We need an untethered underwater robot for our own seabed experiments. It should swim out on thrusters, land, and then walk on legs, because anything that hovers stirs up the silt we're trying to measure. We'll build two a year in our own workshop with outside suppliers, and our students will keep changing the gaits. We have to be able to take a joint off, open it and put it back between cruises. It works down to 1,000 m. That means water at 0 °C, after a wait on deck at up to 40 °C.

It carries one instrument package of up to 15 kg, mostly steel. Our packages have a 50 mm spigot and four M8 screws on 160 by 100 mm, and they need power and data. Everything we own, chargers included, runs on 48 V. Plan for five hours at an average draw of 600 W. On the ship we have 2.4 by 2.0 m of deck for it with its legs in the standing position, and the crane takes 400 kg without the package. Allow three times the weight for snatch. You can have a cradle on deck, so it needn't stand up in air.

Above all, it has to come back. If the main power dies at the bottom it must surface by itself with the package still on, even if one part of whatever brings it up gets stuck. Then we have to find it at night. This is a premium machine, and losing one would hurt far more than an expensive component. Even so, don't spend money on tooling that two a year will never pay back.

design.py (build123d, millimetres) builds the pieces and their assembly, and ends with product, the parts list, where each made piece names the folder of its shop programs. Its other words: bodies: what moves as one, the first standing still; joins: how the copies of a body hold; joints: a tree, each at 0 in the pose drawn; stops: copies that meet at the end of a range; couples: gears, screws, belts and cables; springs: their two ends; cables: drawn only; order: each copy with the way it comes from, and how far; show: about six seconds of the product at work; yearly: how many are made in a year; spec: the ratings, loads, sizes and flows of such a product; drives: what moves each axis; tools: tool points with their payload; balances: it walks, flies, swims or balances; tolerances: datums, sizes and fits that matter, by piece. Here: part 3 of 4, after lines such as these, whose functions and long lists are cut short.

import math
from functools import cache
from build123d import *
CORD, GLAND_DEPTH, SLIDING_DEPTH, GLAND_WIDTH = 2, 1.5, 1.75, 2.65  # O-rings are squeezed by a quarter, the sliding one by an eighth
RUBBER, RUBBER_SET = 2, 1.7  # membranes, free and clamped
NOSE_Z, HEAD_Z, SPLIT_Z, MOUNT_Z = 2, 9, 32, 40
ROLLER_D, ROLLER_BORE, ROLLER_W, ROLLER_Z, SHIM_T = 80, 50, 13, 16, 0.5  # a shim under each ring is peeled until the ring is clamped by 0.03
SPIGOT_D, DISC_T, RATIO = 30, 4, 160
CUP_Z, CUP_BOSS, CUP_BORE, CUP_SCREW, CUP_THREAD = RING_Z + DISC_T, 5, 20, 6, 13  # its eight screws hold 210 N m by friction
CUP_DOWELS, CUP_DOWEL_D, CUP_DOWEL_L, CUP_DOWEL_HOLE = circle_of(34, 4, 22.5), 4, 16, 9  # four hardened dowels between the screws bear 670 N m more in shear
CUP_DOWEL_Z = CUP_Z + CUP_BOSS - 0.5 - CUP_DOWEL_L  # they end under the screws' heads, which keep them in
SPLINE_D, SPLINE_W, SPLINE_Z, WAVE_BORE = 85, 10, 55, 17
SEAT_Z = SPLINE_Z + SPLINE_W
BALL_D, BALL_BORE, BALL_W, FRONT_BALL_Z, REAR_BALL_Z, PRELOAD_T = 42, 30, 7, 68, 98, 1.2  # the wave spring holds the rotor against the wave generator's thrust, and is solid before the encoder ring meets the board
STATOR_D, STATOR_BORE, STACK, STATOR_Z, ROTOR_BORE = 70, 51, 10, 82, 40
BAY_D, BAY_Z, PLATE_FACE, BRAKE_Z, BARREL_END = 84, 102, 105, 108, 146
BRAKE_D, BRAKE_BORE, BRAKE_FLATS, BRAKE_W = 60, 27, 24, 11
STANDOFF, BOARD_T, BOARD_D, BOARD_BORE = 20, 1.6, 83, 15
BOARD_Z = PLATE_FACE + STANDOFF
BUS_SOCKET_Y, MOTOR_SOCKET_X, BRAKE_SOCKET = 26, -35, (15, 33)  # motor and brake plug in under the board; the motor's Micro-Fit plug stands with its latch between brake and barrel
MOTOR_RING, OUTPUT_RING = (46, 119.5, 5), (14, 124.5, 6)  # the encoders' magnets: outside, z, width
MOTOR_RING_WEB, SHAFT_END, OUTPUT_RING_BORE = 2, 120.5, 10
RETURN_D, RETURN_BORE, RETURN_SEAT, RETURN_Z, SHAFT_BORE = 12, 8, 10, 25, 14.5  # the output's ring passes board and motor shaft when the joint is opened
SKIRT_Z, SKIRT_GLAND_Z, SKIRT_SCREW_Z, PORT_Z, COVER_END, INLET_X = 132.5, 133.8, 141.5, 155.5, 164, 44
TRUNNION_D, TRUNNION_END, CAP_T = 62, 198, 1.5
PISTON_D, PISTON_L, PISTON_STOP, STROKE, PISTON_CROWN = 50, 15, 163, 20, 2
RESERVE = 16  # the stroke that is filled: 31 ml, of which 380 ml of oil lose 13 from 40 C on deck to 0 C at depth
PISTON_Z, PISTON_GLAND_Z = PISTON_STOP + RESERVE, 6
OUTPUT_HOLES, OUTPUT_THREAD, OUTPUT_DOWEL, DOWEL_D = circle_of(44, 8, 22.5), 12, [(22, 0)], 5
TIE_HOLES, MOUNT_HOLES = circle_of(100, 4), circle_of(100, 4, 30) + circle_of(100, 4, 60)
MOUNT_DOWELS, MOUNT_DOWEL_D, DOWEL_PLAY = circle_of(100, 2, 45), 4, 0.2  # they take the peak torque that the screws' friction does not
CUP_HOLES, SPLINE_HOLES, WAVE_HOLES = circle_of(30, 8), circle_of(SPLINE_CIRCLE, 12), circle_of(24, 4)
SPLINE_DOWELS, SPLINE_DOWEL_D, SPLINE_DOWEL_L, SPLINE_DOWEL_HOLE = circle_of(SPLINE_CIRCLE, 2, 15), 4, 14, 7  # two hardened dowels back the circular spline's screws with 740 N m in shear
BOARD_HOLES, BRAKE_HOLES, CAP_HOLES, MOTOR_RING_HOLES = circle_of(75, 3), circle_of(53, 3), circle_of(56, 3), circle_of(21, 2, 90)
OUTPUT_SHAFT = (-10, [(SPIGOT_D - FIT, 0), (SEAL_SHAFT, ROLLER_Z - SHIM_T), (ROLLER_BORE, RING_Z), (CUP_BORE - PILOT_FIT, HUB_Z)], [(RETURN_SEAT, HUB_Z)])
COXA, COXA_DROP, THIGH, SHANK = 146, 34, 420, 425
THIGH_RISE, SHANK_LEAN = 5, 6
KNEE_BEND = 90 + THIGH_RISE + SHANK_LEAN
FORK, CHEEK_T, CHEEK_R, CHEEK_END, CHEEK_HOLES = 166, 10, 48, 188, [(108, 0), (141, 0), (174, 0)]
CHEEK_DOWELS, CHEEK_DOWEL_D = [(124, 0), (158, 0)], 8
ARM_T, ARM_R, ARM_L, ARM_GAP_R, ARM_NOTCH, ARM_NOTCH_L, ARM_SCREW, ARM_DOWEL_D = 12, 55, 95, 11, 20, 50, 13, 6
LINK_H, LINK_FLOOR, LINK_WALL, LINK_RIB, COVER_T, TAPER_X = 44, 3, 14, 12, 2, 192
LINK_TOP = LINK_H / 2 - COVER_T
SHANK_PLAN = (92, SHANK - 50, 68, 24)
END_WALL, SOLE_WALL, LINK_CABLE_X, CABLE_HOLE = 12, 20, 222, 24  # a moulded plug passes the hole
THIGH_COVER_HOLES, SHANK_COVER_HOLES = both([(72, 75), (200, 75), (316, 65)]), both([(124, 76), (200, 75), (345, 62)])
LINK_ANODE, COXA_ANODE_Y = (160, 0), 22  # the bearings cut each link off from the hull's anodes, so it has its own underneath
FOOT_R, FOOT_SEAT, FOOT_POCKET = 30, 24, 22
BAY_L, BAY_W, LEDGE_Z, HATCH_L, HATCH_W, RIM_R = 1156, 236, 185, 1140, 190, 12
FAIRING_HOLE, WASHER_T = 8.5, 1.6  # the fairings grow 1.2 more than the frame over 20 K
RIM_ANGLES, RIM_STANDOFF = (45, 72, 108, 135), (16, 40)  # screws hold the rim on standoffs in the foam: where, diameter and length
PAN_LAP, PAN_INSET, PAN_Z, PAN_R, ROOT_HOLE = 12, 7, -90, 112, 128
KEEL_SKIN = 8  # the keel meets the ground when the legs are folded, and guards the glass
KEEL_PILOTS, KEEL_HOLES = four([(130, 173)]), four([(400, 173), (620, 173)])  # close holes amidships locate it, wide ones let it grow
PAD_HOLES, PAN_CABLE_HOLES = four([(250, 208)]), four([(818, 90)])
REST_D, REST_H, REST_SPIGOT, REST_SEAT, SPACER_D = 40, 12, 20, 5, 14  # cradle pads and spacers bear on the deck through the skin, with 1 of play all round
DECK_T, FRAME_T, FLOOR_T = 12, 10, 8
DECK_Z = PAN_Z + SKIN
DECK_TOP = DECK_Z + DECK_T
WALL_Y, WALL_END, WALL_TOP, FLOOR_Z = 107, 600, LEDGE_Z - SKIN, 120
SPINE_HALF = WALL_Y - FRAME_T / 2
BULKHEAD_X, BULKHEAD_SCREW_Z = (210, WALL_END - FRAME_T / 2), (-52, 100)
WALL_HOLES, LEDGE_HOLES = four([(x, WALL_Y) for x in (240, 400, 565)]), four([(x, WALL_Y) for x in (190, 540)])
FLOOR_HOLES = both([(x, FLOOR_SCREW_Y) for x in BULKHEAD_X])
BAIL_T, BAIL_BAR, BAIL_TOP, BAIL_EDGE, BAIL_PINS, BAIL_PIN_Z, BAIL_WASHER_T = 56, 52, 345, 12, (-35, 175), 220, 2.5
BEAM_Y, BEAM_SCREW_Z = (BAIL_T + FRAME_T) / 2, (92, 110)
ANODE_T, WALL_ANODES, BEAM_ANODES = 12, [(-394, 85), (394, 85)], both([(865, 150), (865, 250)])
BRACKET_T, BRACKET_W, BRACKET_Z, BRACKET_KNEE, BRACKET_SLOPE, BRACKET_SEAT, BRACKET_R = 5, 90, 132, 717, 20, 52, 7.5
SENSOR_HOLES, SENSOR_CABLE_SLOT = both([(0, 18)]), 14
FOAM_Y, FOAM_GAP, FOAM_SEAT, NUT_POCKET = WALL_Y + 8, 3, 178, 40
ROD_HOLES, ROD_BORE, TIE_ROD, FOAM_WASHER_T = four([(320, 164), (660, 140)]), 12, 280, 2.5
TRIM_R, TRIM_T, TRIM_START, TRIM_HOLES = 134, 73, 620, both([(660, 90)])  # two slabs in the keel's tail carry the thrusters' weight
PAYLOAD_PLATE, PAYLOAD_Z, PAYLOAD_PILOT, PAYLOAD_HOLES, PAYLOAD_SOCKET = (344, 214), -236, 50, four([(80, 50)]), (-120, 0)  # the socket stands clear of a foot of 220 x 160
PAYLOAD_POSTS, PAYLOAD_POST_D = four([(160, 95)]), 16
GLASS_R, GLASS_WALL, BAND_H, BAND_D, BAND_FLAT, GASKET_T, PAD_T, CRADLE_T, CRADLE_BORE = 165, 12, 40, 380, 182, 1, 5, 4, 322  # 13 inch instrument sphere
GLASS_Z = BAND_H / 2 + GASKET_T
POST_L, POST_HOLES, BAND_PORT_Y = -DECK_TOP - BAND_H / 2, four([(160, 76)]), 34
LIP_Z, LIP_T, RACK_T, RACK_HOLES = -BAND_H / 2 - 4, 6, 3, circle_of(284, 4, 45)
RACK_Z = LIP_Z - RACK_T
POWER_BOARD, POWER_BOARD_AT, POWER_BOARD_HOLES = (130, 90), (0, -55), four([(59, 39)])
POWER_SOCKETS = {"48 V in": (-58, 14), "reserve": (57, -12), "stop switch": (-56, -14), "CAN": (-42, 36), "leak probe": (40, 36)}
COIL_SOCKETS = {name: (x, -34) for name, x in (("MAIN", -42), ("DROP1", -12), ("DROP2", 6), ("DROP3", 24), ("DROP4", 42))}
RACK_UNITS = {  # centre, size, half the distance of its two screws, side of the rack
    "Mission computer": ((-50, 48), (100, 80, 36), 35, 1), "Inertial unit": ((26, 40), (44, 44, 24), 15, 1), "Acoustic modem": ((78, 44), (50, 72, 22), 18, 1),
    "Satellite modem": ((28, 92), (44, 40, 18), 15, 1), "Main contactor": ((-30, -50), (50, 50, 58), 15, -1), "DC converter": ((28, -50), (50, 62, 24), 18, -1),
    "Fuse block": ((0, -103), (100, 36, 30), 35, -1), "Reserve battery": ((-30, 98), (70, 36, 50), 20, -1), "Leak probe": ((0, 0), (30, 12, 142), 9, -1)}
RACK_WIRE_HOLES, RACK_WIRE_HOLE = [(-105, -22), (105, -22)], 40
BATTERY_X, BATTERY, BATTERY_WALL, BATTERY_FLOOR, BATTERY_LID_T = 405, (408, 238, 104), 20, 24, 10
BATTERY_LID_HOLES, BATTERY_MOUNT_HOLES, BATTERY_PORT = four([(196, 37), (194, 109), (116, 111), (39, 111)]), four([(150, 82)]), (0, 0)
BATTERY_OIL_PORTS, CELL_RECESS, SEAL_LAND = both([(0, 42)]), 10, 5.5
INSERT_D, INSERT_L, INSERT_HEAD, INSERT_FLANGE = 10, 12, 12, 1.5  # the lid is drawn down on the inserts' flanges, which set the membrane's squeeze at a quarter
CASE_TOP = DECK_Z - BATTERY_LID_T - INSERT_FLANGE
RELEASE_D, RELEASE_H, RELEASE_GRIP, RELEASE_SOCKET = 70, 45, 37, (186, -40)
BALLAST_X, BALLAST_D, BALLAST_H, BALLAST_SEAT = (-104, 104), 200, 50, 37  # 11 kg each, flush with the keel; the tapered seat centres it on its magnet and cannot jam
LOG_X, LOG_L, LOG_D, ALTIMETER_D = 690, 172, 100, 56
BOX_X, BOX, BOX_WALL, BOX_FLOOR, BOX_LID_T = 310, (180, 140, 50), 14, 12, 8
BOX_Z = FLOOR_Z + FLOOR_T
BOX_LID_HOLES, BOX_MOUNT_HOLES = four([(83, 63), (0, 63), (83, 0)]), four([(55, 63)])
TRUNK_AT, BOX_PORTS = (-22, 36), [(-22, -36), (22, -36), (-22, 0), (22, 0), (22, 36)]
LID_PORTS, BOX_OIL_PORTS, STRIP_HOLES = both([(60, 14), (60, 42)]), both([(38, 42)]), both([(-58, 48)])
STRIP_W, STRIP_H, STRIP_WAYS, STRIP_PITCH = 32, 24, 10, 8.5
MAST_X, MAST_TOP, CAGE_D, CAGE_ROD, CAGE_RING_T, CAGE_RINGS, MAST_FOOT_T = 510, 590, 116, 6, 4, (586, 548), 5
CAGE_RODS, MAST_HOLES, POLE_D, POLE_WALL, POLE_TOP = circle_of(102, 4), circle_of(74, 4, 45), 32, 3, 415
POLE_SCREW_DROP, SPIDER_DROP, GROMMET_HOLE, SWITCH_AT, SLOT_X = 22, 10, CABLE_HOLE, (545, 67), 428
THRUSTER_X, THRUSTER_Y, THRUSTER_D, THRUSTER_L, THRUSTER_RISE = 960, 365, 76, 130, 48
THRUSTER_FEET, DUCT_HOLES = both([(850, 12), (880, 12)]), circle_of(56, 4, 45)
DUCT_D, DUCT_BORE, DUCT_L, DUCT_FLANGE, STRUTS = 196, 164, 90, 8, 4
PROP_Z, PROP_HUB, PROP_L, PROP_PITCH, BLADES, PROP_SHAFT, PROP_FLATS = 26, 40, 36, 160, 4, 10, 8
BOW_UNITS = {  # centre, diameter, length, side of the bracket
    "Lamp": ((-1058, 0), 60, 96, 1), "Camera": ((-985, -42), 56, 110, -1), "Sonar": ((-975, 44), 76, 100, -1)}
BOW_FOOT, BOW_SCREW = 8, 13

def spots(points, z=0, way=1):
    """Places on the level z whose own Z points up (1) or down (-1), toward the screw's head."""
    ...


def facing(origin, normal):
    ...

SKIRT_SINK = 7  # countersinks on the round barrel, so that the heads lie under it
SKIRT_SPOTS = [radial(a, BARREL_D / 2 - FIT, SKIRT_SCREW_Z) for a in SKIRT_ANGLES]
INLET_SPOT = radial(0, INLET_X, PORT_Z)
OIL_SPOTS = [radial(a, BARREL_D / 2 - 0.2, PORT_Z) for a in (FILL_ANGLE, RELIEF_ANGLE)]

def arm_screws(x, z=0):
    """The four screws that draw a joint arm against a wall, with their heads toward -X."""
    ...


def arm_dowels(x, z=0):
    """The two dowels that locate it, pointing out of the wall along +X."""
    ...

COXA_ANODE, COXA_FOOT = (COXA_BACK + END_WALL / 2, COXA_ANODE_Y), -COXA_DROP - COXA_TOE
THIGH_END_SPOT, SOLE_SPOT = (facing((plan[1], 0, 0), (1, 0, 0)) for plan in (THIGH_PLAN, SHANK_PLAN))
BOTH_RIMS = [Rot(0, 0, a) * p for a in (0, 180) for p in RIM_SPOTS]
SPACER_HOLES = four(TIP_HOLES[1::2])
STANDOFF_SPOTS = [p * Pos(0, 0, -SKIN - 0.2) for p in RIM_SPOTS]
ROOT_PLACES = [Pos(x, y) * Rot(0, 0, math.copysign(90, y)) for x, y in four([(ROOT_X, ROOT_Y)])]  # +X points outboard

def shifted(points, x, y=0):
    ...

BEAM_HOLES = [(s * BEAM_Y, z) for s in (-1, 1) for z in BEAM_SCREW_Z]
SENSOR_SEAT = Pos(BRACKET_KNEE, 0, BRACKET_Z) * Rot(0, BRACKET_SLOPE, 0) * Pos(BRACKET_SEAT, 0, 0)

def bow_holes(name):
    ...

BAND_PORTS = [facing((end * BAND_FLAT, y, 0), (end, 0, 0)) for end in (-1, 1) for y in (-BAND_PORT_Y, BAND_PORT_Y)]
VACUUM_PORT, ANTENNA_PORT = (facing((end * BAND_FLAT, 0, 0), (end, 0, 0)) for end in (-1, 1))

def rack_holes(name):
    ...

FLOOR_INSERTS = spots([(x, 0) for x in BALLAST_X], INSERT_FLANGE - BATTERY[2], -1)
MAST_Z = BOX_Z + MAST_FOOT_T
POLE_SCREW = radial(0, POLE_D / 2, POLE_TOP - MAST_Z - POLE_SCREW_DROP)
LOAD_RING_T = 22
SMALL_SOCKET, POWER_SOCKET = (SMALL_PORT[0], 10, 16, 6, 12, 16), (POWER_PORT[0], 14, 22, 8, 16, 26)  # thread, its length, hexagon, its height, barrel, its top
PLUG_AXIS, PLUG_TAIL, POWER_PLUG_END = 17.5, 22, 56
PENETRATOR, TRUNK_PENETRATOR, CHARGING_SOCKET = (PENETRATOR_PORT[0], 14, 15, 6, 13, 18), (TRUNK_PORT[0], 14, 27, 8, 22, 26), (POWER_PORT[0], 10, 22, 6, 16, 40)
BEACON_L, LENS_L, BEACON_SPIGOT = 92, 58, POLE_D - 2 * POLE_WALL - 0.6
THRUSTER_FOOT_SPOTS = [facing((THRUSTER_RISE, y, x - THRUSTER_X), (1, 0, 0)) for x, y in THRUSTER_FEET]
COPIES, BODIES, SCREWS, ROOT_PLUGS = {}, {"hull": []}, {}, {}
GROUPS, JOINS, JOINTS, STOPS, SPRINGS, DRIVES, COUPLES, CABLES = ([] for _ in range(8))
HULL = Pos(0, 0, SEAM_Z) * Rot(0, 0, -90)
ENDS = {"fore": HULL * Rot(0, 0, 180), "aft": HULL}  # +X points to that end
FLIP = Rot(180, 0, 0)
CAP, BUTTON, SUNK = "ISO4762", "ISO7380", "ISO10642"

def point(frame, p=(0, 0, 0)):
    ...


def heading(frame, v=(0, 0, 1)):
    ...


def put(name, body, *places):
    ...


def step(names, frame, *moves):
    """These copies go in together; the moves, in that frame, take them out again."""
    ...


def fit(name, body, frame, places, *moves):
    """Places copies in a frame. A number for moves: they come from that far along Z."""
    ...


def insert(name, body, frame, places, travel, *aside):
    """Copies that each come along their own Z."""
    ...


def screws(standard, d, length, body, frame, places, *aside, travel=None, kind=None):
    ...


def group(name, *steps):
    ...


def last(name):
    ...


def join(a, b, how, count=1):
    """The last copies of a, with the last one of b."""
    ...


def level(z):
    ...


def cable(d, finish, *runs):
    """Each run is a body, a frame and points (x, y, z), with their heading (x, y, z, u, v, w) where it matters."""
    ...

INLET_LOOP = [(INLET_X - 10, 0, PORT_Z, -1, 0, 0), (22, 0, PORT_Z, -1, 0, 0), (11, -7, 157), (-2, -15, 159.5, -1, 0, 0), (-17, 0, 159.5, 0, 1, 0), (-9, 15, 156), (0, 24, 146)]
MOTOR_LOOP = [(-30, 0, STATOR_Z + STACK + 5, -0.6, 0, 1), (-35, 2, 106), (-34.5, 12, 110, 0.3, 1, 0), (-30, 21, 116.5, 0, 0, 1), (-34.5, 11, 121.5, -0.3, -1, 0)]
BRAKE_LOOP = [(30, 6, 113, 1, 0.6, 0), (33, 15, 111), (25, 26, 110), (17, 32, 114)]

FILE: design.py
def joint_module(name, fixed, at, moving, out, passes_on):
    """One oil-filled joint, as a group. Its housing stands at "at" on the body fixed, its output at "out" on the body moving."""
    rotor, piston = f"{name} rotor", f"{name} compensator"
    bearing = lambda z: put("Rotor bearing outer ring", fixed, at * level(z)) + put("Rotor bearing inner ring", rotor, at * level(z))
    output = group(
        f"{name} output",
        fit("Bearing housing", fixed, at, Pos()),
        fit("Shaft seal", fixed, at, level(NOSE_Z + 0.5), -12),
        fit("Outer bearing shim", fixed, at, level(ROLLER_Z - SHIM_T), 20),
        step(put("Crossed roller bearing outer ring", fixed, at * level(ROLLER_Z)) + put("Crossed roller bearing inner ring", moving, out * level(ROLLER_Z)), at, (0, 0, 20)),
        step(group(f"{name} output shaft", fit("Output shaft", moving, out, Pos()), fit("Cup dowel", moving, out, spots(CUP_DOWELS, CUP_DOWEL_Z), 18),
                   fit("Inner bearing shim", moving, out, level(ROLLER_Z - SHIM_T), 25)), at, (0, 0, -40)),
        fit("Clamp disc", moving, out, Pos(), 12),
        fit("Bearing ring", fixed, at, Pos(), 12),
        fit("Housing O-ring", fixed, at, level(SPLIT_Z + GLAND_DEPTH / 2), 10),
        fit("Flexspline", moving, out, level(CUP_Z), 10),
        screws(CAP, CUP_SCREW, 20, moving, out, spots(CUP_HOLES, CUP_Z + CUP_BOSS), travel=45, kind="Cup screw"),
        fit("Return shaft", moving, out, Pos(), 45),
        fit("Output encoder ring", moving, out, level(OUTPUT_RING[1]), 10),
        fit("Output dowel", moving, out, Pos(*OUTPUT_DOWEL[0], -9), -20),
        insert("Bulkhead connector", moving, out, spots([(0, 0)], OUTPUT_SHAFT[0], -1), 12) if passes_on else insert("Blanking plug", moving, out, spots([(0, 0)], OUTPUT_SHAFT[0], -1), 12))
    outlet = last("Bulkhead connector") if passes_on else None
    shaft = group(
        f"{name} shaft",
        fit("Motor shaft", rotor, at, Pos()),
        fit("Motor rotor", rotor, at, level(STATOR_Z - 2), 50),
        step(bearing(FRONT_BALL_Z), at, (0, 0, -20)),
        step(bearing(REAR_BALL_Z), at, (0, 0, 30)))
    cover = group(
        f"{name} cover",
        fit("End cover", fixed, at, Pos()),
        fit("Cover O-ring", fixed, at, level(SKIRT_GLAND_Z + GLAND_WIDTH / 2), -6),
        step(group(f"{name} piston", fit("Compensator piston", piston, at, level(PISTON_Z)), fit("Piston O-ring", piston, at, level(PISTON_Z + PISTON_GLAND_Z + GLAND_WIDTH / 2), -10)), at, (0, 0, 22)),
        fit("Compensator spring", fixed, at, level(PISTON_Z + PISTON_CROWN), 20),
        fit("Compensator cap", fixed, at, level(TRUNNION_END), 15),
        screws(BUTTON, 3, 8, fixed, at, spots(CAP_HOLES, TRUNNION_END + CAP_T)),
        insert("Bulkhead connector", fixed, at, [INLET_SPOT], 12),
        insert("Fill plug", fixed, at, [OIL_SPOTS[0] * level(-0.5)], 12),
        insert("Relief valve", fixed, at, [OIL_SPOTS[1] * level(-0.5)], 12))
    module = group(
        name,
        fit("Motor housing", fixed, at, Pos()),
        fit("Mount dowel", fixed, at, spots(MOUNT_DOWELS, MOUNT_Z - 6), 10),
        fit("Motor stator", fixed, at, level(STATOR_Z), 72),
        step(shaft, at, (0, 0, 90)),
        fit("Preload washer", fixed, at, level(REAR_BALL_Z + BALL_W), 45),
        fit("Driver plate", fixed, at, Pos(), 56),
        insert("Board standoff", fixed, at, spots(BOARD_HOLES, PLATE_FACE), 52),
        fit("Spline dowel", fixed, at, spots(SPLINE_DOWELS, SEAT_Z + SPLINE_DOWEL_HOLE - 1 - SPLINE_DOWEL_L), -42),
        fit("Circular spline", fixed, at, level(SPLINE_Z), -36),
        screws(CAP, 4, 16, fixed, at, spots(SPLINE_HOLES, SPLINE_Z, -1), travel=42),
        fit("Wave generator", rotor, at, level(SPLINE_Z), -36),
        screws(CAP, 3, 16, rotor, at, spots(WAVE_HOLES, SPLINE_Z, -1), travel=42),
        step(output, at, (0, 0, -104)),
        screws(CAP, 4, 30, fixed, at, spots(TIE_HOLES, HEAD_Z, -1)),
        step(put("Brake body", fixed, at * level(BRAKE_Z)) + put("Brake disc", rotor, at * level(BRAKE_Z)), at, (0, 0, 40)),
        screws(CAP, 3, 16, fixed, at, spots(BRAKE_HOLES, BRAKE_Z + BRAKE_W), travel=45),
        fit("Motor encoder ring", rotor, at, Pos(), 30),
        screws(BUTTON, 3, 8, rotor, at, spots(MOTOR_RING_HOLES, SHAFT_END + MOTOR_RING_WEB), travel=35),
        fit("Driver board", fixed, at, level(BOARD_Z), 25),
        screws(BUTTON, 3, 8, fixed, at, spots(BOARD_HOLES, BOARD_Z + BOARD_T), travel=30),
        step(cover, at, (0, 0, 16)),
        screws(SUNK, 3, 8, fixed, at, [p * level(1.12 * 3 - SKIRT_SINK / 2) for p in SKIRT_SPOTS]))
    for a, b, how in (("Shaft seal", "Bearing housing", "press"), ("Return shaft", "Output shaft", "glue"), ("Output dowel", "Output shaft", "press"), ("Motor rotor", "Motor shaft", "glue"),
                      ("Motor stator", "Motor housing", "glue"), ("Output encoder ring", "Return shaft", "glue")):
        join(a, b, how)
    join("Rotor bearing inner ring", "Motor shaft", "press", 2)
    join("Mount dowel", "Motor housing", "press", 2)
    join("Cup dowel", "Output shaft", "press", len(CUP_DOWELS))
    join("Spline dowel", "Motor housing", "press", len(SPLINE_DOWELS))
    JOINTS.append({"name": rotor, "type": "hinge", "on": fixed, "moves": rotor, "at": point(at, (0, 0, STATOR_Z)), "axis": heading(at)})
    JOINTS.append({"name": piston, "type": "slide", "on": fixed, "moves": piston, "at": point(at, (0, 0, PISTON_Z)), "axis": heading(at), "range": [-RESERVE, STROKE - RESERVE], "holds_by": "load"})
    STOPS.extend({"joint": piston, "at": end, "between": [last("Compensator piston"), last(stop)]} for end, stop in ((-RESERVE, "End cover"), (STROKE - RESERVE, "Compensator cap")))
    SPRINGS.append({"copy": last("Compensator spring"), "from": [piston, point(at, (0, 0, PISTON_Z + PISTON_CROWN))], "to": [fixed, point(at, (0, 0, TRUNNION_END))]})
    DRIVES.append({"joint": name, "by": [last("Motor stator"), last("Motor rotor")], "rated": 67, "peak": 176, "speed": 60, "brake": True})
    top = BOARD_Z + BOARD_T + 8
    cable(4.5, "red rubber", (fixed, at, [*INLET_LOOP, (0, BUS_SOCKET_Y, top, 0, 0, -1)]))
    cable(3, "blue rubber", (fixed, at, [*MOTOR_LOOP, (MOTOR_SOCKET_X, 0, BOARD_Z, 0, 0, 1)]))
    cable(2, "yellow rubber", (fixed, at, [*BRAKE_LOOP, (*BRAKE_SOCKET, BOARD_Z, 0, 0, 1)]))
    if passes_on:  # its crimped contacts are threaded through the return shaft, and then clicked into their plug
        cable(4, "red rubber", (fixed, at, [(0, -BUS_SOCKET_Y, top, 0, 0, 1), (0, -BUS_SOCKET_Y, 140, 0, 0, 1), (0, -BUS_SOCKET_Y / 2, 153, 0, 1, 0), (0, 0, 140, 0, 0, -1), (0, 0, top, 0, 0, -1)]),
              (moving, out, [(0, 0, RETURN_Z, 0, 0, -1), (0, 0, 0, 0, 0, -1)]))
    return module, last("Bulkhead connector"), outlet


def plug_in(body, socket, place):
    steps = fit("Angle plug", body, place, Pos(), 12)
    JOINS.append([last("Angle plug"), socket, "press"])
    return steps


def hinge(name, on, moves, frame, axis, low, high, module):
    JOINTS.append({"name": name, "type": "hinge", "on": on, "moves": moves, "at": point(frame), "axis": heading(frame, axis), "range": [low, high]})
    way = round(Vector(heading(frame, axis)).dot(Vector(heading(module))))
    COUPLES.append({"follows": f"{name} rotor", "drive": name, "ratio": -RATIO * way, "between": [last("Wave generator"), last("Flexspline")], "unit": True})


OUTLET = level(OUTPUT_SHAFT[0]) * FLIP
INLET_R = INLET_X + PLUG_AXIS
INTO_INLET = [(INLET_R + 24, 0, FORK / 2, -1, 0, 0), (INLET_R, 0, FORK / 2 + 24, 0, 0, 1), (INLET_R, 0, PORT_Z - PLUG_TAIL, 0, 0, 1)]


def swing_joint(name, parent, parent_frame, carrier, wall, child, child_frame, hand, low, high, passes_on):
    """A hip or a knee: the arm on the parent's wall holds the module, and the child's fork grips its two ends."""
    across = Plane((0, -hand * FORK / 2, 0), (1, 0, 0), (0, hand, 0)).location
    at, out = parent_frame * across * Rot(0, 0, 180), child_frame * across
    arms = insert("Arm dowel", parent, parent_frame, arm_dowels(-ARM_L - 10), 12)
    join("Arm dowel", carrier, "press", 2)
    arms += fit("Joint arm", parent, at, level(MOUNT_Z), (-15, 0, 0))
    arms += screws(CAP, 6, 25, parent, parent_frame, arm_screws(-ARM_L - END_WALL), *wall, travel=27)
    module, inlet, outlet = joint_module(name, parent, at, child, out, passes_on)
    hinge(name, parent, child, child_frame, (0, -1, 0), low, high, at)
    mount = step(module, at, (0, 0, -155)) + screws(CAP, 4, 40, parent, at, spots(MOUNT_HOLES, HEAD_Z, -1)) + plug_in(parent, inlet, at * INLET_SPOT)
    drive = fit("Drive cheek", child, out, level(-CHEEK_T), -30) + screws(CAP, 6, 20, child, out, spots(OUTPUT_HOLES, -CHEEK_T, -1))
    bushed = group(f"{name} idler", fit("Idler cheek", child, out, level(FORK)), fit("Idler bush", child, out, Pos(), -15))
    join("Idler bush", "Idler cheek", "press")
    close = fit("Cheek dowel", child, out, spots(CHEEK_DOWELS, -CHEEK_T), -22)
    close += screws(CAP, 8, 20, child, out, spots(CHEEK_HOLES, -CHEEK_T, -1)) + step(bushed, out, (0, 0, 30)) + screws(CAP, 8, 20, child, out, spots(CHEEK_HOLES, FORK + CHEEK_T))
    return arms + mount + drive, close + (plug_in(child, outlet, out * OUTLET) if passes_on else []), at, out


def anodes(body, frame, places):
    return insert("Zinc anode", body, frame, places, 10) + screws(CAP, 6, 25, body, frame, [p * level(ANODE_T) for p in places])


def covered(name, body, frame, cover_holes):
    return fit(name, body, frame, level(LINK_TOP), 10) + screws(BUTTON, 4, 10, body, frame, spots(cover_holes, LINK_H / 2))


def leg(name, place):
    """Returns the steps that put its root into the hull, and those that hang the leg on it."""
    x, y = place.position.X, place.position.Y
    hand, coxa, thigh, shank = math.copysign(1, x * y), f"{name} coxa", f"{name} thigh", f"{name} shank"
    root = HULL * place * level(DECK_Z - MOUNT_Z)
    hip = root * Pos(COXA, 0, -COXA_DROP)
    upper = hip * Rot(0, -THIGH_RISE, 0)
    knee = upper * Pos(THIGH, 0, 0)
    lower = knee * Rot(0, KNEE_BEND, 0)
    sole = lower * Pos(SHANK_PLAN[1], 0, 0) * Rot(0, 90, 0)

    at = root * Rot(0, 0, 180)
    module, inlet, outlet = joint_module(f"{name} root", "hull", at, coxa, root, True)
    hinge(f"{name} root", "hull", coxa, root, (0, 0, 1), -90, 90, at)
    rooted = step(module, at, (0, 0, -200)) + screws(CAP, 4, 40, "hull", at, spots(MOUNT_HOLES, HEAD_Z, -1))
    ROOT_PLUGS[name] = at * INLET_SPOT * Rot(0, 0, -90 * hand)
    plugged = plug_in("hull", inlet, ROOT_PLUGS[name])

    bracket = fit("Coxa bracket", coxa, root, Pos())
    hip_on, hip_closed, hip_at, hip_out = swing_joint(f"{name} hip", coxa, hip, "Coxa bracket", [(0, 0, -50)], thigh, upper, hand, -90 - THIGH_RISE, 90 - THIGH_RISE, True)
    tray = fit("Thigh body", thigh, upper, Pos()) + insert("Cable bush", thigh, hip_out, spots([(LINK_CABLE_X, 0)], LINK_WALL, -1), 20) + insert("Cable bush", thigh, upper, [THIGH_END_SPOT * level(1 - END_WALL)], 15)
    join("Cheek dowel", "Thigh body", "press", 2)
    join("Cable bush", "Thigh body", "press", 2)
    knee_on, knee_closed, knee_at, _ = swing_joint(f"{name} knee", thigh, knee, "Thigh body", [(0, 0, 50)], shank, lower, hand, KNEE_BEND - 150, KNEE_BEND, False)
    belly = spots([LINK_ANODE], -LINK_H / 2, -1)
    blade = group(f"{name} blade", fit("Shank body", shank, lower, Pos()), fit("Foot", shank, sole, Pos(), 10), fit("Foot washer", shank, sole, level(FOOT_SEAT), 30),
                  screws(CAP, 10, 40, shank, sole, [level(FOOT_SEAT + 2)], travel=66), covered("Shank cover", shank, lower, SHANK_COVER_HOLES), anodes(shank, lower, belly))
    join("Cheek dowel", "Shank body", "press", 2)
    outer = group(f"{name} outer leg", tray, knee_on, step(blade, lower, (120, 0, 0)), knee_closed, covered("Thigh cover", thigh, upper, THIGH_COVER_HOLES), anodes(thigh, upper, belly))
    whole = group(f"{name} leg", bracket, hip_on, step(outer, upper, (140, 0, 0)), hip_closed)
    hung = step(whole, root, (0, 0, -40)) + screws(CAP, 6, 20, coxa, root, spots(OUTPUT_HOLES, -CHEEK_T, -1)) + plug_in(coxa, outlet, root * OUTLET)
    hung += anodes(coxa, root, spots([COXA_ANODE], COXA_FOOT, -1))

    side = OUTPUT_SHAFT[0] - PLUG_AXIS
    cable(8, "black rubber", (coxa, root, [(PLUG_TAIL, 0, side, 1, 0, 0), (COXA - ARM_L, 0, -COXA_DROP, 1, 0, 0)]), (coxa, hip_at, INTO_INLET))
    cable(8, "black rubber", (thigh, hip_out, [(PLUG_TAIL, 0, side, 1, 0, 0), (LINK_CABLE_X + side, 0, side, 1, 0, 0), (LINK_CABLE_X, 0, 0, 0, 0, 1), (LINK_CABLE_X, 0, 30, 0, 0, 1),
                                               (LINK_CABLE_X + 53, 0, FORK / 2, 1, 0, 0)]), (thigh, knee_at, INTO_INLET))
    return rooted, plugged, hung


def glass_half(frame):
    steps = fit("Sphere gasket", "hull", frame, level(BAND_H / 2), 10) + fit("Glass hemisphere", "hull", frame, level(GLASS_Z), 165)
    steps += [{"put": put("Seam tape", "hull", frame * level(BAND_H / 2)), "in_place": "wound"}]
    join("Seam tape", "Sphere band", "glue")
    return steps


def sphere():
    """The band with the upper half, which stay in the frame."""
    band = group("sphere", fit("Sphere band", "hull", HULL, Pos()), insert("Power connector", "hull", HULL, BAND_PORTS, 16), insert("Vacuum plug", "hull", HULL, [VACUUM_PORT], 12),
                 insert("Coaxial connector", "hull", HULL, [ANTENNA_PORT], 12), glass_half(HULL))
    steps = fit("Sphere post", "hull", HULL, spots(POST_HOLES, DECK_TOP), 10) + step(band, HULL, (0, 0, 200)) + fit("Sphere post", "hull", HULL, spots(POST_HOLES, BAND_H / 2), 150)
    cradle = group("cradle", fit("Sphere cradle", "hull", HULL, level(-DECK_TOP)), fit("Sphere pad", "hull", HULL, level(-DECK_TOP - PAD_T), -10))
    join("Sphere pad", "Sphere cradle", "glue")
    JOINS.append(["Sphere pad-1", "Glass hemisphere-1", "clamp"])  # four screws draw the cradle down toward the band
    return steps + step(cradle, HULL, (0, 0, 130)) + screws(CAP, 8, 160, "hull", HULL, spots(POST_HOLES, CRADLE_T - DECK_TOP))


def close_sphere():
    """Rack, lower half, lower cradle and payload plate go in from below, and come out again with only the keel off."""
    rack = [fit("Rack plate", "hull", HULL, level(RACK_Z)), fit("Rack grommet", "hull", HULL, spots(RACK_WIRE_HOLES, RACK_Z), -10)]
    join("Rack grommet", "Rack plate", "snap", 2)
    for name, (centre, _, _, side) in RACK_UNITS.items():
        seat, back = (RACK_Z + RACK_T, RACK_Z)[::side]
        rack += [insert(name, "hull", HULL, spots([centre], seat, side), 10), screws(BUTTON, 4, 10, "hull", HULL, spots(rack_holes(name), back, -side))]
    posts, top = shifted(POWER_BOARD_HOLES, *POWER_BOARD_AT), RACK_Z + RACK_T + STANDOFF
    racked = group("rack", *rack, insert("Board standoff", "hull", HULL, spots(posts, RACK_Z + RACK_T), 10), fit("Power board", "hull", HULL, Pos(*POWER_BOARD_AT, top), 10),
                   screws(BUTTON, 3, 8, "hull", HULL, spots(posts, top + BOARD_T)))
    steps = step(racked, HULL, (0, 0, -120)) + screws(BUTTON, 4, 10, "hull", HULL, spots(RACK_HOLES, RACK_Z, -1), travel=70) + glass_half(HULL * FLIP)
    cradle = group("lower cradle", fit("Lower cradle", "hull", HULL, level(DECK_Z - CRADLE_T)), fit("Lower pad", "hull", HULL, level(DECK_Z), 10))
    join("Lower pad", "Lower cradle", "glue")
    JOINS.append(["Lower pad-1", "Glass hemisphere-2", "clamp"])  # the payload plate's screws draw it up toward the band
    plate = group("payload", fit("Payload plate", "hull", HULL, level(PAYLOAD_Z)), insert("Cable socket", "hull", HULL, spots([PAYLOAD_SOCKET], PAYLOAD_Z, -1), 12),
                  insert("Socket cap", "hull", HULL, spots([PAYLOAD_SOCKET], PAYLOAD_Z, -1), 12))
    join("Socket cap", "Cable socket", "press")
    steps += step(cradle, HULL, (0, 0, -110)) + fit("Payload post", "hull", HULL, spots(PAYLOAD_POSTS, PAYLOAD_Z + FRAME_T), -10) + step(plate, HULL, (0, 0, -10))
    return steps + screws(CAP, 8, 160, "hull", HULL, spots(PAYLOAD_POSTS, PAYLOAD_Z, -1))


def power_plugs(places, sockets):
    steps = insert("Power plug", "hull", HULL, places, 20)
    JOINS.extend([f"Power plug-{k}", f"Power connector-{k}", "press"] for k in sockets)
    return steps

def spine():
    upright, crosswise = Rot(90, 0, 0) * level(-FRAME_T / 2), Plane.YZ.location * level(-FRAME_T / 2)
    steps = fit("Spine wall", "hull", HULL, [Pos(0, s * WALL_Y, 0) * upright for s in (-1, 1)], 280) + screws(SUNK, 6, 25, "hull", HULL, spots(WALL_HOLES, DECK_Z, -1))
    for x in BULKHEAD_X:
        for end in ENDS.values():
            steps += fit("Bulkhead", "hull", end, Pos(x, 0, 0) * crosswise, (30, 0, 0), 280)
            steps += screws(BUTTON, 5, 20, "hull", end, [facing((x, s * (WALL_Y + FRAME_T / 2), z), (0, s, 0)) for s in (-1, 1) for z in BULKHEAD_SCREW_Z])
        if x == BULKHEAD_X[0]:
            steps += fit("Lifting beam", "hull", HULL, [Pos(0, s * BEAM_Y, 0) * upright for s in (-1, 1)], 120)
            for end in ENDS.values():
                steps += screws(CAP, 6, 25, "hull", end, [facing((x + FRAME_T / 2, y, z), (1, 0, 0)) for y, z in BEAM_HOLES], 120)
    inward = [facing((x, s * (SPINE_HALF - ANODE_T), z), (0, -s, 0)) for x, z in WALL_ANODES for s in (-1, 1)]
    steps += insert("Zinc anode", "hull", HULL, [p * level(-ANODE_T) for p in inward], 5, 130) + screws(CAP, 6, 20, "hull", HULL, inward, 130)
    steps += power_plugs(BAND_PORTS, range(1, 5)) + fit("Coaxial plug", "hull", HULL, ANTENNA_PORT, (12, 0, 0))
    join("Coaxial plug", "Coaxial connector", "press")
    return steps


def oil_lid(name, kind, at, gap, top, ports):
    """A lid with its membrane, fill plug and relief valve."""
    lid = group(f"{name} {kind.lower()} lid", fit(f"{kind} lid", "hull", at, level(gap)), fit(f"{kind} membrane", "hull", at, level((gap - RUBBER) / 2), -10),
                *(insert(plug, "hull", at, spots([p], top), 12) for plug, p in zip(("Fill plug", "Relief valve"), ports)))
    join(f"{kind} membrane", f"{kind} lid", "glue")
    return step(lid, at, (0, 0, 10))


def release_plug(end):
    return end * Pos(*RELEASE_SOCKET, DECK_Z) * FLIP * Rot(0, 0, 90)


def battery(name, end):
    at = end * Pos(BATTERY_X, 0, CASE_TOP)
    lid, bottom, magnets = INSERT_FLANGE + BATTERY_LID_T, -BATTERY[2], [(x, 0) for x in BALLAST_X]
    pack = group(f"{name} battery", fit("Battery case", "hull", at, Pos()), insert("Threaded insert", "hull", at, spots(BATTERY_LID_HOLES) + FLOOR_INSERTS, 16),
                 fit("Battery cell block", "hull", at, level(bottom + BATTERY_FLOOR), 100), oil_lid(name, "Battery", at, INSERT_FLANGE, lid, BATTERY_OIL_PORTS),
                 screws(SUNK, 6, 25, "hull", at, spots(BATTERY_LID_HOLES, lid)), insert("Power connector", "hull", at, spots([BATTERY_PORT], lid), 16),
                 fit("Power plug", "hull", at, spots([BATTERY_PORT], lid), 20), fit("Release magnet", "hull", at, spots(magnets, bottom), -15),
                 screws(CAP, 6, 50, "hull", at, spots(magnets, bottom - RELEASE_GRIP, -1), travel=60))
    join("Power plug", "Power connector", "press")
    steps = step(pack, at, (0, 0, -180)) + screws(CAP, 6, 20, "hull", end, spots(shifted(BATTERY_MOUNT_HOLES, BATTERY_X), DECK_TOP), travel=280)
    steps += insert("Cable socket", "hull", end, spots([RELEASE_SOCKET], DECK_Z, -1), 12) + plug_in("hull", last("Cable socket"), release_plug(end))
    steps += insert("Doppler log" if name == "fore" else "Altimeter", "hull", end, spots([(LOG_X, 0)], DECK_Z, -1), 40) + screws(CAP, 6, 25, "hull", end, spots(shifted(SENSOR_HOLES, LOG_X), DECK_TOP))
    weights = fit("Drop weight", "hull", at, spots(magnets, bottom - RELEASE_H + BALLAST_SEAT), -60)
    JOINS.extend([f"Drop weight-{k}", f"Release magnet-{k}", "magnet"] for k in range(len(COPIES["Drop weight"]) - 1, len(COPIES["Drop weight"]) + 1))
    return steps, weights


def trim():
    steps = [s for k in (1, 2) for s in fit("Trim foam", "hull", HULL, level(DECK_Z - k * TRIM_T), -180)]
    under = spots(TRIM_HOLES, DECK_Z - 2 * TRIM_T, -1)
    return steps + insert("Trim washer", "hull", HULL, under, 10) + screws(CAP, 8, 160, "hull", HULL, [p * level(2) for p in under])


LID_Z = BOX_Z + BOX[2] + RUBBER_SET + BOX_LID_T
LINK_PORT = {"fore": LID_PORTS[3], "aft": LID_PORTS[2]}  # the link between the two boxes leaves toward the middle


CHARGING_PLUG = ENDS["fore"] * Pos(*SWITCH_AT, BOX_Z - CHARGING_SOCKET[1] + SMALL_SOCKET[3]) * Rot(0, 180, 0)


def top_bay(name, end):
    at, lid = end * Pos(BOX_X, 0, BOX_Z + BOX[2]), RUBBER_SET + BOX_LID_T
    strip = BOX_FLOOR - BOX[2]
    box = [fit("Junction box", "hull", at, Pos()), insert("Cable penetrator", "hull", at, spots(BOX_PORTS, -BOX[2], -1), 16), insert("Trunk penetrator", "hull", at, spots([TRUNK_AT], -BOX[2], -1), 16),
           fit("Terminal strip", "hull", at, Pos(STRIP_HOLES[0][0], 0, strip), 45), screws(CAP, 4, 12, "hull", at, spots(STRIP_HOLES, strip + 6), travel=48),
           oil_lid(name, "Junction", at, RUBBER_SET, lid, BOX_OIL_PORTS), screws(BUTTON, 5, 20, "hull", at, spots(BOX_LID_HOLES, lid))]
    for p in LID_PORTS:
        box += [insert("Bulkhead connector", "hull", at, spots([p], lid), 12)]
        box += [plug_in("hull", last("Bulkhead connector"), at * Pos(*p, lid) * Rot(0, 0, 180 * (p == LINK_PORT[name])))]
    floor = [fit("Bay floor", "hull", end, level(FLOOR_Z), -30), screws(BUTTON, 5, 16, "hull", end, spots(shifted(BOX_MOUNT_HOLES, BOX_X), FLOOR_Z, -1))]
    if name == "aft":
        floor += [fit("Acoustic transducer", "hull", end, Pos(MAST_X, 0, BOX_Z), 10), screws(CAP, 5, 12, "hull", end, spots(shifted(MAST_HOLES, MAST_X), MAST_Z)),
                  fit("Emergency stop switch", "hull", end, Pos(*SWITCH_AT, BOX_Z), 12)]
    else:
        floor += [fit("Charging socket", "hull", end, Pos(*SWITCH_AT, BOX_Z), 22), plug_in("hull", "Charging socket-1", CHARGING_PLUG)]
    steps = step(group(f"{name} bay", *box, *floor), end, (0, 0, 100)) + screws(BUTTON, 5, 16, "hull", end, spots(FLOOR_HOLES, BOX_Z), travel=80)
    seat = end * SENSOR_SEAT
    sensor = group(f"{name} deck sensor", fit("Sensor bracket", "hull", end, Pos()), fit("Depth sensor" if name == "fore" else "Satellite antenna", "hull", seat, Pos(), 10),
                   screws(BUTTON, 6, 16, "hull", seat, spots(SENSOR_HOLES, -BRACKET_T, -1)))
    inside = [facing((WALL_END - FRAME_T, y, z), (-1, 0, 0)) for y, z in BEAM_HOLES]
    before = step(sensor, end, (10, 0, 0), (0, 0, 120)) + screws(CAP, 6, 25, "hull", end, inside, 120) + insert("Lock nut M6", "hull", end, [p * level(-FRAME_T - BRACKET_T) * FLIP for p in inside], 14)
    return before + steps


def mast():
    at = ENDS["fore"] * Pos(MAST_X, 0, 0) * Rot(0, 0, 45)
    cage = [fit("Mast foot", "hull", at * Rot(0, 0, -45), level(BOX_Z)), fit("Mast pole", "hull", at, level(MAST_Z), 10)]
    join("Mast pole", "Mast foot", "weld")  # TIG
    cage += [fit("Cage rod", "hull", at * Rot(0, 0, -45), spots(CAGE_RODS, MAST_Z), 10), fit("Cage spider", "hull", at * Rot(0, 0, -45), level(POLE_TOP - SPIDER_DROP), 200)]
    join("Cage spider", "Mast pole", "weld")
    cage += [fit("Cage ring", "hull", at * Rot(0, 0, -45), level(z - 2), MAST_TOP - z + 10) for z in CAGE_RINGS[::-1]]
    for k in range(1, len(CAGE_RODS) + 1):
        JOINS.extend([f"Cage rod-{k}", other, "weld"] for other in ["Mast foot-1", "Cage spider-1", *(f"Cage ring-{n + 1}" for n in range(len(CAGE_RINGS)))])
    cage += [fit("Grommet", "hull", at, level(BOX_Z), -12)]
    join("Grommet", "Mast foot", "snap")
    beacon = put("Beacon body", "hull", at * level(POLE_TOP)) + put("Beacon lens", "hull", at * level(POLE_TOP + BEACON_L))
    whole = group("mast", *cage, step(beacon, at, (0, 0, 210)), screws(BUTTON, 4, 10, "hull", at * level(MAST_Z), [POLE_SCREW]))
    steps = step(whole, at, (0, 0, 70))
    for x, y in MAST_HOLES:
        steps += screws(CAP, 5, 12, "hull", ENDS["fore"] * Pos(MAST_X, 0, 0), spots([(x, y)], MAST_Z), (0, 0, 70), (x, y, 0))
    return steps


def thruster(name, side):
    at = HULL * Plane((THRUSTER_X, side * THRUSTER_Y, PAN_Z + THRUSTER_RISE), (0, 0, -1), (1, 0, 0)).location
    body, screw = f"{name} propeller", "Right propeller" if side > 0 else "Left propeller"
    unit = group(f"{name} thruster", step(put("Thruster motor", "hull", at) + put("Thruster shaft", body, at), at), fit("Nose cone", "hull", at, level(-THRUSTER_L) * FLIP, -15),
                 fit("Thruster duct", "hull", at, Pos(), 80), screws(BUTTON, 5, 16, "hull", at, spots(DUCT_HOLES, DUCT_FLANGE), travel=100), fit(screw, body, at, level(PROP_Z), 70),
                 fit("Propeller washer", body, at, level(PROP_Z + PROP_L), 30), fit("Lock nut M8", body, at, level(PROP_Z + PROP_L + 1.6), 30))
    join("Nose cone", "Thruster motor", "glue")
    JOINTS.append({"name": f"{name} thruster", "type": "hinge", "on": "hull", "moves": body, "at": point(at), "axis": heading(at, (0, 0, -side))})
    DRIVES.append({"joint": f"{name} thruster", "by": [last("Thruster motor"), last("Thruster shaft")], "rated": 3.5, "peak": 7, "speed": 12000})
    return step(unit, HULL, (0, 0, 10), (0, side * 200, 0)) + screws(CAP, 6, 20, "hull", at, [p * level(FRAME_T) for p in THRUSTER_FOOT_SPOTS])


def tips():
    under = PAN_Z - FRAME_T
    steps = fit("Frame spacer", "hull", HULL, spots(SPACER_HOLES, PAN_Z), -10) + fit("Thruster beam", "hull", HULL, level(under), -20)
    units = [fit("Bow bracket", "hull", HULL, level(under))]
    for name, (centre, _, _, side) in BOW_UNITS.items():
        seat, back = (PAN_Z, under)[::side]
        units += [insert(name, "hull", HULL, spots([centre], seat, side), 10), screws(BUTTON, 6, 20, "hull", HULL, spots(bow_holes(name), back, -side))]
    steps += step(group("bow", *units), HULL, (0, 0, -100)) + screws(CAP, 6, 25, "hull", HULL, spots(SPACER_HOLES, under, -1))
    steps += insert("Zinc anode", "hull", HULL, spots(BEAM_ANODES, under, -1), 10) + screws(CAP, 6, 20, "hull", HULL, spots(BEAM_ANODES, under - ANODE_T, -1))
    return steps + thruster("port", -1) + thruster("starboard", 1)


def slabs(name):
    return fit(name, "hull", HULL, [Rot(0, 0, a) for a in (0, 180)], 400)


def lower_foam(plugs):
    steps = slabs("Bilge foam") + plugs + slabs("Waist foam")
    for k, angle in enumerate((0, 180)):
        steps += insert("Rim standoff", "hull", HULL * Rot(0, 0, angle), STANDOFF_SPOTS, RIM_STANDOFF[1] + 5)
        JOINS.extend([f"Rim standoff-{k * len(RIM_ANGLES) + n + 1}", f"Waist foam-{k + 1}", "glue"] for n in range(len(RIM_ANGLES)))
    return steps + slabs("Shoulder foam")


def crown():
    steps = slabs("Crown foam") + fit("Tie rod", "hull", HULL, spots(ROD_HOLES, DECK_Z + 1 + TIE_ROD), TIE_ROD + 30) + fit("Foam washer", "hull", HULL, spots(ROD_HOLES, FOAM_SEAT), 50)
    return steps + fit("Lock nut M10", "hull", HULL, spots(ROD_HOLES, FOAM_SEAT + FOAM_WASHER_T), 50)


BAIL_HEADS, BAIL_NUTS = ([Pos(x, side * (BEAM_Y + FRAME_T / 2), BAIL_PIN_Z) * Rot(-90 * side, 0, 0) for x in BAIL_PINS] for side in (-1, 1))
LOAD_RING = BAIL_HEADS[1] * Rot(0, 0, -35)


def bail():
    """Hook and sling take the bail. The aft bolt carries the load ring for the tag lines, which would bear the whole robot too."""
    steps = fit("Lifting bail", "hull", HULL, Rot(90, 0, 0) * level(-BAIL_T / 2), 60) + insert("Bail washer", "hull", HULL, [BAIL_HEADS[0], *BAIL_NUTS], 10) + insert("Load ring", "hull", HULL, [LOAD_RING], 10)
    steps += screws(CAP, 12, 100, "hull", HULL, [BAIL_HEADS[0] * level(BAIL_WASHER_T)]) + screws(CAP, 12, 120, "hull", HULL, [BAIL_HEADS[1] * level(LOAD_RING_T)])
    return steps + insert("Lock nut M12", "hull", HULL, [p * level(BAIL_WASHER_T) for p in BAIL_NUTS], 25)


def fairing_screws(length, places, travel=25):
    return insert("Fairing washer", "hull", HULL, places, travel) + screws(BUTTON, 6, length, "hull", HULL, [p * level(WASHER_T) for p in places], travel=travel)


LEGS = dict(zip(("fore port", "fore starboard", "aft port", "aft starboard"), ROOT_PLACES))
ORDER = fit("Deck", "hull", HULL, level(DECK_Z)) + sphere() + spine()
ORDER += fit("Lower fairing", "hull", HULL, Pos(), -220) + fit("Cradle pad", "hull", HULL, spots(PAD_HOLES, PAN_Z), -10) + screws(CAP, 6, 20, "hull", HULL, spots(PAD_HOLES, PAN_Z - REST_SEAT, -1), travel=30)
ROOTED, PLUGGED, HUNG = ([s for some in stage for s in some] for stage in zip(*(leg(*item) for item in LEGS.items())))
PACKS, WEIGHTS = ([s for some in stage for s in some] for stage in zip(*(battery(*item) for item in ENDS.items())))
ORDER += ROOTED + PACKS + trim() + close_sphere() + fit("Keel fairing", "hull", HULL, Pos(), -180) + fairing_screws(25, spots(KEEL_PILOTS + KEEL_HOLES, PAN_Z - KEEL_SKIN, -1), 30)
ORDER += tips() + HUNG + lower_foam(PLUGGED) + top_bay("fore", ENDS["fore"]) + top_bay("aft", ENDS["aft"]) + mast() + bail() + crown()
ORDER += fit("Upper fairing", "hull", HULL, Pos(), 620) + fairing_screws(16, spots(LEDGE_HOLES, LEDGE_Z), 80) + fairing_screws(16, BOTH_RIMS) + WEIGHTS


# ---------------------------------------------------------------- harness below the bay; X points to the end of the hull that the cable serves

ALONG, BACK, UPWARD, DOWNWARD = (1, 0, 0), (-1, 0, 0), (0, 0, 1), (0, 0, -1)
PENETRATOR_Z, TAIL_Z, BAND_TAIL = BOX_Z - PENETRATOR[5], LID_Z + PLUG_AXIS, BAND_FLAT + POWER_PLUG_END
INNER_X, OUTER_X, PORT_Y = BOX_X + TRUNK_AT[0], BOX_X - TRUNK_AT[0], TRUNK_AT[1]
TAIL_X, MAGNET_Z, BRANCH = BOX_X + LID_PORTS[0][0] + PLUG_TAIL, CASE_TOP - BATTERY[2] - 4, (480, 18, 42, *ALONG)
PAN_X, PAN_Y = PAN_CABLE_HOLES[-1]


def lead(d, colour, frame, *points):
    cable(d, f"{colour} rubber", ("hull", frame, points))


def under_box(x, y):
    return (x, y, PENETRATOR_Z, *DOWNWARD), (x, y, PENETRATOR_Z - 8, *DOWNWARD)


def through_slot(y):
    return (TAIL_X, y, TAIL_Z, *ALONG), (SLOT_X, y, TAIL_Z - 36, *DOWNWARD), (SLOT_X, y, FLOOR_Z - 4, *DOWNWARD)


def to_deck_sensor(end, *points):
    cable(6, "black rubber", ("hull", end, [*points, (595, 0, 30, *ALONG), (700, 0, 40)]), ("hull", end * SENSOR_SEAT, [(0, 0, -30, *UPWARD), (0, 0, 0, *UPWARD)]))


def harness(name, end):
    lead(12, "black", end, (BAND_TAIL, -BAND_PORT_Y, 0, *ALONG), (300, -25, 4), (BATTERY_X - 42, -4, 14, *ALONG), (BATTERY_X, 0, DECK_Z + POWER_PLUG_END, *DOWNWARD))
    lead(7, "red", end * Pos(BATTERY_X, 0, CASE_TOP), (0, 0, -2, *DOWNWARD), (0, 0, -0.2 - CELL_RECESS, *DOWNWARD))
    lead(12, "black", end, (BAND_TAIL, BAND_PORT_Y, 0, *ALONG), (INNER_X, PORT_Y, 50, *UPWARD), (INNER_X, PORT_Y, BOX_Z - TRUNK_PENETRATOR[5], *UPWARD))
    for side in (-1, 1):
        plug = ROOT_PLUGS[f"{name} {'port' if (side > 0) == (name == 'fore') else 'starboard'}"]
        cable(8, "black rubber", ("hull", end, [*under_box(OUTER_X, side * PORT_Y), (365, side * 42, 50), (415, side * 60, 32), (441, side * 100, 29.5, 0, side, 0), (441, side * 184, 29.5, 0, side, 0)]),
              ("hull", plug, [(PLUG_TAIL, 0, PLUG_AXIS, *BACK)]))
    near, far = (BATTERY_X + x for x in BALLAST_X)
    lead(6, "black", end, *under_box(INNER_X, -PORT_Y), (280, -22, 48), (252, -14, -14), (212, -30, -32), (*RELEASE_SOCKET, -62, *DOWNWARD), (*RELEASE_SOCKET, DECK_Z + SMALL_SOCKET[1], *DOWNWARD))
    cable(6, "black rubber", ("hull", release_plug(end), [(PLUG_TAIL, 0, PLUG_AXIS, *ALONG)]),
          ("hull", end, [(184, -84, -128, *DOWNWARD), (182, -58, -178), (208, -30, MAGNET_Z, 1, 0.6, 0), (near - RELEASE_D / 2, 0, MAGNET_Z, *ALONG)]))
    lead(6, "black", end, (near + RELEASE_D / 2, 0, MAGNET_Z, *ALONG), (BATTERY_X, 36, MAGNET_Z, *ALONG), (far - RELEASE_D / 2, 0, MAGNET_Z, *ALONG))
    lead(6, "black", end, *under_box(OUTER_X, 0), (375, 0, 55), (480, 0, 22), (595, 0, -20), (725, 0, -30), (LOG_X + 66, 0, -62, *DOWNWARD), (LOG_X + 70, 0, -105, *DOWNWARD),
         (LOG_X + (LOG_D if name == "fore" else ALTIMETER_D) / 2, 0, -127, *BACK))
    lead(8 if name == "fore" else 5, "black", end, *under_box(INNER_X, 0), (325, 14, 52), BRANCH)  # at the bow it ends in a moulded branch
    box, side = end * Pos(BOX_X, 0, BOX_Z), STRIP_HOLES[0][0] + STRIP_W / 2
    way = lambda k: STRIP_PITCH * (k - (STRIP_WAYS - 1) / 2)
    for k, (x, y) in zip((0, 2, 4, 5, 7), BOX_PORTS):
        lead(4.5, "red", box, (x, y, PENETRATOR[1], *UPWARD), *[(x - 16, 0.7 * y + 0.3 * way(k), 30, *BACK), (-18, way(k), 36, *BACK)] * (x > 0), (side, way(k), 31, *BACK))
    for y in (-3, 3):  # the trunk's two cores of 10 mm2
        lead(6, "red", box, (TRUNK_AT[0], TRUNK_AT[1] + y, TRUNK_PENETRATOR[1], *UPWARD), (side, way(STRIP_WAYS - 1) + y, 33, *BACK))
    for k, (x, y) in zip((1, 3, 6, 8), sorted(LID_PORTS)):
        lead(4, "red", box, (x, y, LID_Z - BOX_Z - SMALL_SOCKET[1], *DOWNWARD), (x - 13, y, 36, *BACK), (-5, way(k), 24, *BACK), (side, way(k), 24, *BACK))


def bow_harness(end):
    for side, name in ((1, "Camera"), (-1, "Sonar")):
        (x, y), d, length, _ = BOW_UNITS[name]
        z = PAN_Z - FRAME_T - BOW_FOOT - d / 2
        lead(6, "black", end, BRANCH, (595, side * 14, -14), (770, side * 16, -16, *ALONG), (PAN_X + 4, side * 62, -30), (PAN_X + 4, side * PAN_Y, -70, *DOWNWARD), (PAN_X + 4, side * PAN_Y, -100, *DOWNWARD),
             (865, side * 68, z), (-x - length / 2, -y, z, *ALONG))
    cable(7, "black rubber", ("hull", CHARGING_PLUG, [(PLUG_TAIL, 0, PLUG_AXIS, *ALONG)]),
          ("hull", end, [(490, 60, 70), (450, 14, 8, *BACK), (BATTERY_X, 0, DECK_Z + POWER_PLUG_END, *DOWNWARD)]))  # moulded into the battery's plug
    (x, _), d, length, _ = BOW_UNITS["Lamp"]
    lead(6, "black", end, *through_slot(LID_PORTS[2][1]), (480, -36, 45), (595, -28, -16), (770, -28, -22, *ALONG), (PAN_X - 4, -68, -38), (PAN_X - 4, -PAN_Y, -70, *DOWNWARD), (PAN_X - 4, -PAN_Y, -98, *DOWNWARD),
         (840, -108, -118), (910, -90, -105), (965, -45, -76), (-x - length / 2, 0, PAN_Z + BOW_FOOT + d / 2, *ALONG))
    lead(6, "black", end, *through_slot(LID_PORTS[0][1]), (470, -7, 78, *ALONG), (MAST_X, 0, FLOOR_Z - 4, *UPWARD), (MAST_X, 0, POLE_TOP - 2 * POLE_SCREW_DROP, *UPWARD))
    to_deck_sensor(end, BRANCH)
    lead(6, "black", end, *through_slot(LID_PORTS[1][1]), (400, -8, 36), (300, 12, -22), (222, 8, -34), (188, 0, -66, *DOWNWARD), (186, 0, -150, *DOWNWARD), (153, 0, -188, *BACK),
         (-PAYLOAD_SOCKET[0], 0, PAYLOAD_Z + SMALL_SOCKET[1], *DOWNWARD))


def stern_harness(end):
    for s in (-1, 1):
        lead(10, "orange", end, (TAIL_X, s * LID_PORTS[1][1], TAIL_Z, *ALONG), (470, s * 12, 216), (528, s * 42, 224, 0, s, 0), (490, s * 74, 222, *BACK), (SLOT_X, s * 68, 165, *DOWNWARD),
             (SLOT_X, s * 68, FLOOR_Z - 4, *DOWNWARD), (480, s * 50, 42), (595, s * 26, -16), (770, s * 26, -18, *ALONG), (PAN_X - 2, s * 64, -28), (PAN_X, s * PAN_Y, -66, *DOWNWARD), (PAN_X, s * PAN_Y, PAN_Z, *DOWNWARD),
             (PAN_X, s * (PAN_Y + 34), -124, 0, s, 0), (PAN_X, s * 220, -114), (828, s * 288, -74), (845, s * (THRUSTER_Y - 36), -54))
    lead(6, "black", end, *through_slot(LID_PORTS[3][1]), (470, 22, 80), (MAST_X, 0, FLOOR_Z - 4, *UPWARD), (MAST_X, 0, BOX_Z, *UPWARD))
    lead(5, "black", end, BRANCH, (530, 44, 54), (*SWITCH_AT, 95, *UPWARD), (*SWITCH_AT, BOX_Z - 10, *UPWARD))
    to_deck_sensor(end, (BAND_FLAT + PLUG_AXIS, 0, PLUG_TAIL, *UPWARD), (226, 0, 48, *ALONG), (300, 0, 28), (400, -14, 36), (500, -14, 36))


def rack_face(name, dx=0, dy=0):
    """A point on the face of a rack unit that looks away from the plate, with the heading that leads into it."""
    (x, y), size, _, side = RACK_UNITS[name]
    return x + dx, y + dy, (RACK_Z + RACK_T + size[2] if side > 0 else RACK_Z - size[2]), 0, 0, -side


def out_of(stop):
    return *stop[:3], *(-c for c in stop[3:])


def sphere_wiring():
    band = lambda end, y, dz=0: [(end * x, y, dz, end, 0, 0) for x in (146, BAND_FLAT - POWER_SOCKET[1])]
    trunk = lambda end, dy, dz: band(end, end * BAND_PORT_Y + dy, dz)
    hole = lambda end, dx, dy, way: (end * (RACK_WIRE_HOLES[1][0] + dx), RACK_WIRE_HOLES[1][1] + dy, RACK_Z, *way)
    for end in (-1, 1):  # the batteries go to one pole of the contactor, its other pole to the fuse block, and from there a fused lead to each trunk
        for side in (-1, 1):
            last_run = [(end * 60 - 15, -50 + 8 * end, -106, -end, 0, 0), rack_face("Main contactor", 10 * end, 10)] if side != end else [(end * 66, -74, -84), rack_face("Fuse block", 30 * end)]
            lead(7, "red", HULL, *map(out_of, band(end, side * BAND_PORT_Y)[::-1]), *[(end * 122, 12, 3)] * (side > 0), hole(end, 4, 7 * side, DOWNWARD), (end * 98, -30 + 6 * side, -68), *last_run)
    lead(9, "red", HULL, out_of(rack_face("Main contactor", 0, -12)), (-16, -84, -106), rack_face("Fuse block"))
    lead(5, "red", HULL, out_of(rack_face("Main contactor", -14, 0)), (-36, -78, -100), rack_face("Fuse block", -14, -6))  # the bar of the two taps
    top = RACK_Z + RACK_T + STANDOFF + BOARD_T + 5
    socket = {name: [(*shifted([p], *POWER_BOARD_AT)[0], z, *UPWARD) for z in (top, top + 8)] for name, p in (POWER_SOCKETS | COIL_SOCKETS).items()}
    down = lambda end, dy: [(end * 80, -34 + dy, top + 22), hole(end, -10, dy, DOWNWARD)]
    lead(3, "red", HULL, *socket["48 V in"], *down(-1, 2), (-80, -60, -62), (-58, -92, -70), rack_face("Fuse block", -44))
    lead(3, "yellow", HULL, *socket["MAIN"], (-58, -74, top + 30), *down(-1, -4), (-78, -46, -50), (-55, -50, -50, *ALONG))
    lead(3, "yellow", HULL, *socket["leak probe"], *down(1, 6), (70, 0, -45), (15, 0, -45, *BACK))
    lead(3, "red", HULL, *socket["reserve"], *down(1, 1), (80, 20, -60), (30, 80, -92), rack_face("Reserve battery", 20))
    lead(2.5, "yellow", HULL, *socket["stop switch"], (-20, -45, 43), (110, 10, 36), *trunk(1, -5, 0))
    for name, end, dz in (("DROP1", -1, -5), ("DROP2", -1, 5), ("DROP3", 1, 5), ("DROP4", 1, -5)):
        lead(2.5, "yellow", HULL, *socket[name], (end * 70, -66, 42 + dz), (end * 118, end * 22 - 22, 26 + dz), *trunk(end, 0, dz))
    lead(3, "red", HULL, out_of(rack_face("Fuse block", 14)), (22, -85, -70), rack_face("DC converter", 0, -16))
    lead(3, "red", HULL, (53, -50, -41, *ALONG), (78, -44, -42), hole(1, -10, -5, UPWARD), (70, -10, 29), (10, 14, 33), rack_face("Mission computer", 30, -30))
    lead(3, "blue", HULL, *socket["CAN"], (-42, 2, 31), rack_face("Mission computer", 8, -26))
    lead(2.5, "blue", HULL, out_of(rack_face("Mission computer", -35, -26)), (-112, 0, 30), *trunk(-1, 5, 0))
    lead(2.5, "blue", HULL, out_of(rack_face("Mission computer", 30, -18)), (40, 30, 35), (115, 38, 22), *trunk(1, 5, 0))
    for name, dy in (("Inertial unit", -6), ("Acoustic modem", 10), ("Satellite modem", 28)):
        x, y = RACK_UNITS[name][0]
        lead(3, "blue", HULL, out_of(rack_face("Mission computer", 30, dy)), (x / 2 - 10, (y + 48 + dy) / 2, 30), rack_face(name))
    lead(2.5, "white", HULL, out_of(rack_face("Acoustic modem", 14, 14)), (112, 52, 14), *trunk(1, 3, 4))
    lead(3, "white", HULL, out_of(rack_face("Satellite modem", 12, 0)), (80, 70, 24), (122, 16, 16), (146, 0, 0, *ALONG), (BAND_FLAT - SMALL_SOCKET[1], 0, 0, *ALONG))


for NAME, END in ENDS.items():
    harness(NAME, END)
bow_harness(ENDS["fore"])
stern_harness(ENDS["aft"])
sphere_wiring()
LINK_X, LINK_Y = TAIL_X - 2 * PLUG_TAIL, LINK_PORT["aft"][1]
lead(10, "black", HULL, (-LINK_X, LINK_Y, TAIL_Z, *ALONG), (-220, -62, 205), (-95, -72, 215), (-35, -74, 275), (30, -74, 292), (90, -74, 250), (125, -72, 185), (175, -68, 165), (222, -60, 200), (290, -46, 205),
     (LINK_X, LINK_Y, TAIL_Z, *ALONG))


WATER_Z, CLUSTER, CLUSTER_D, FAR_FLOAT = -20, (680, -1075), 132, (1690, -2300)
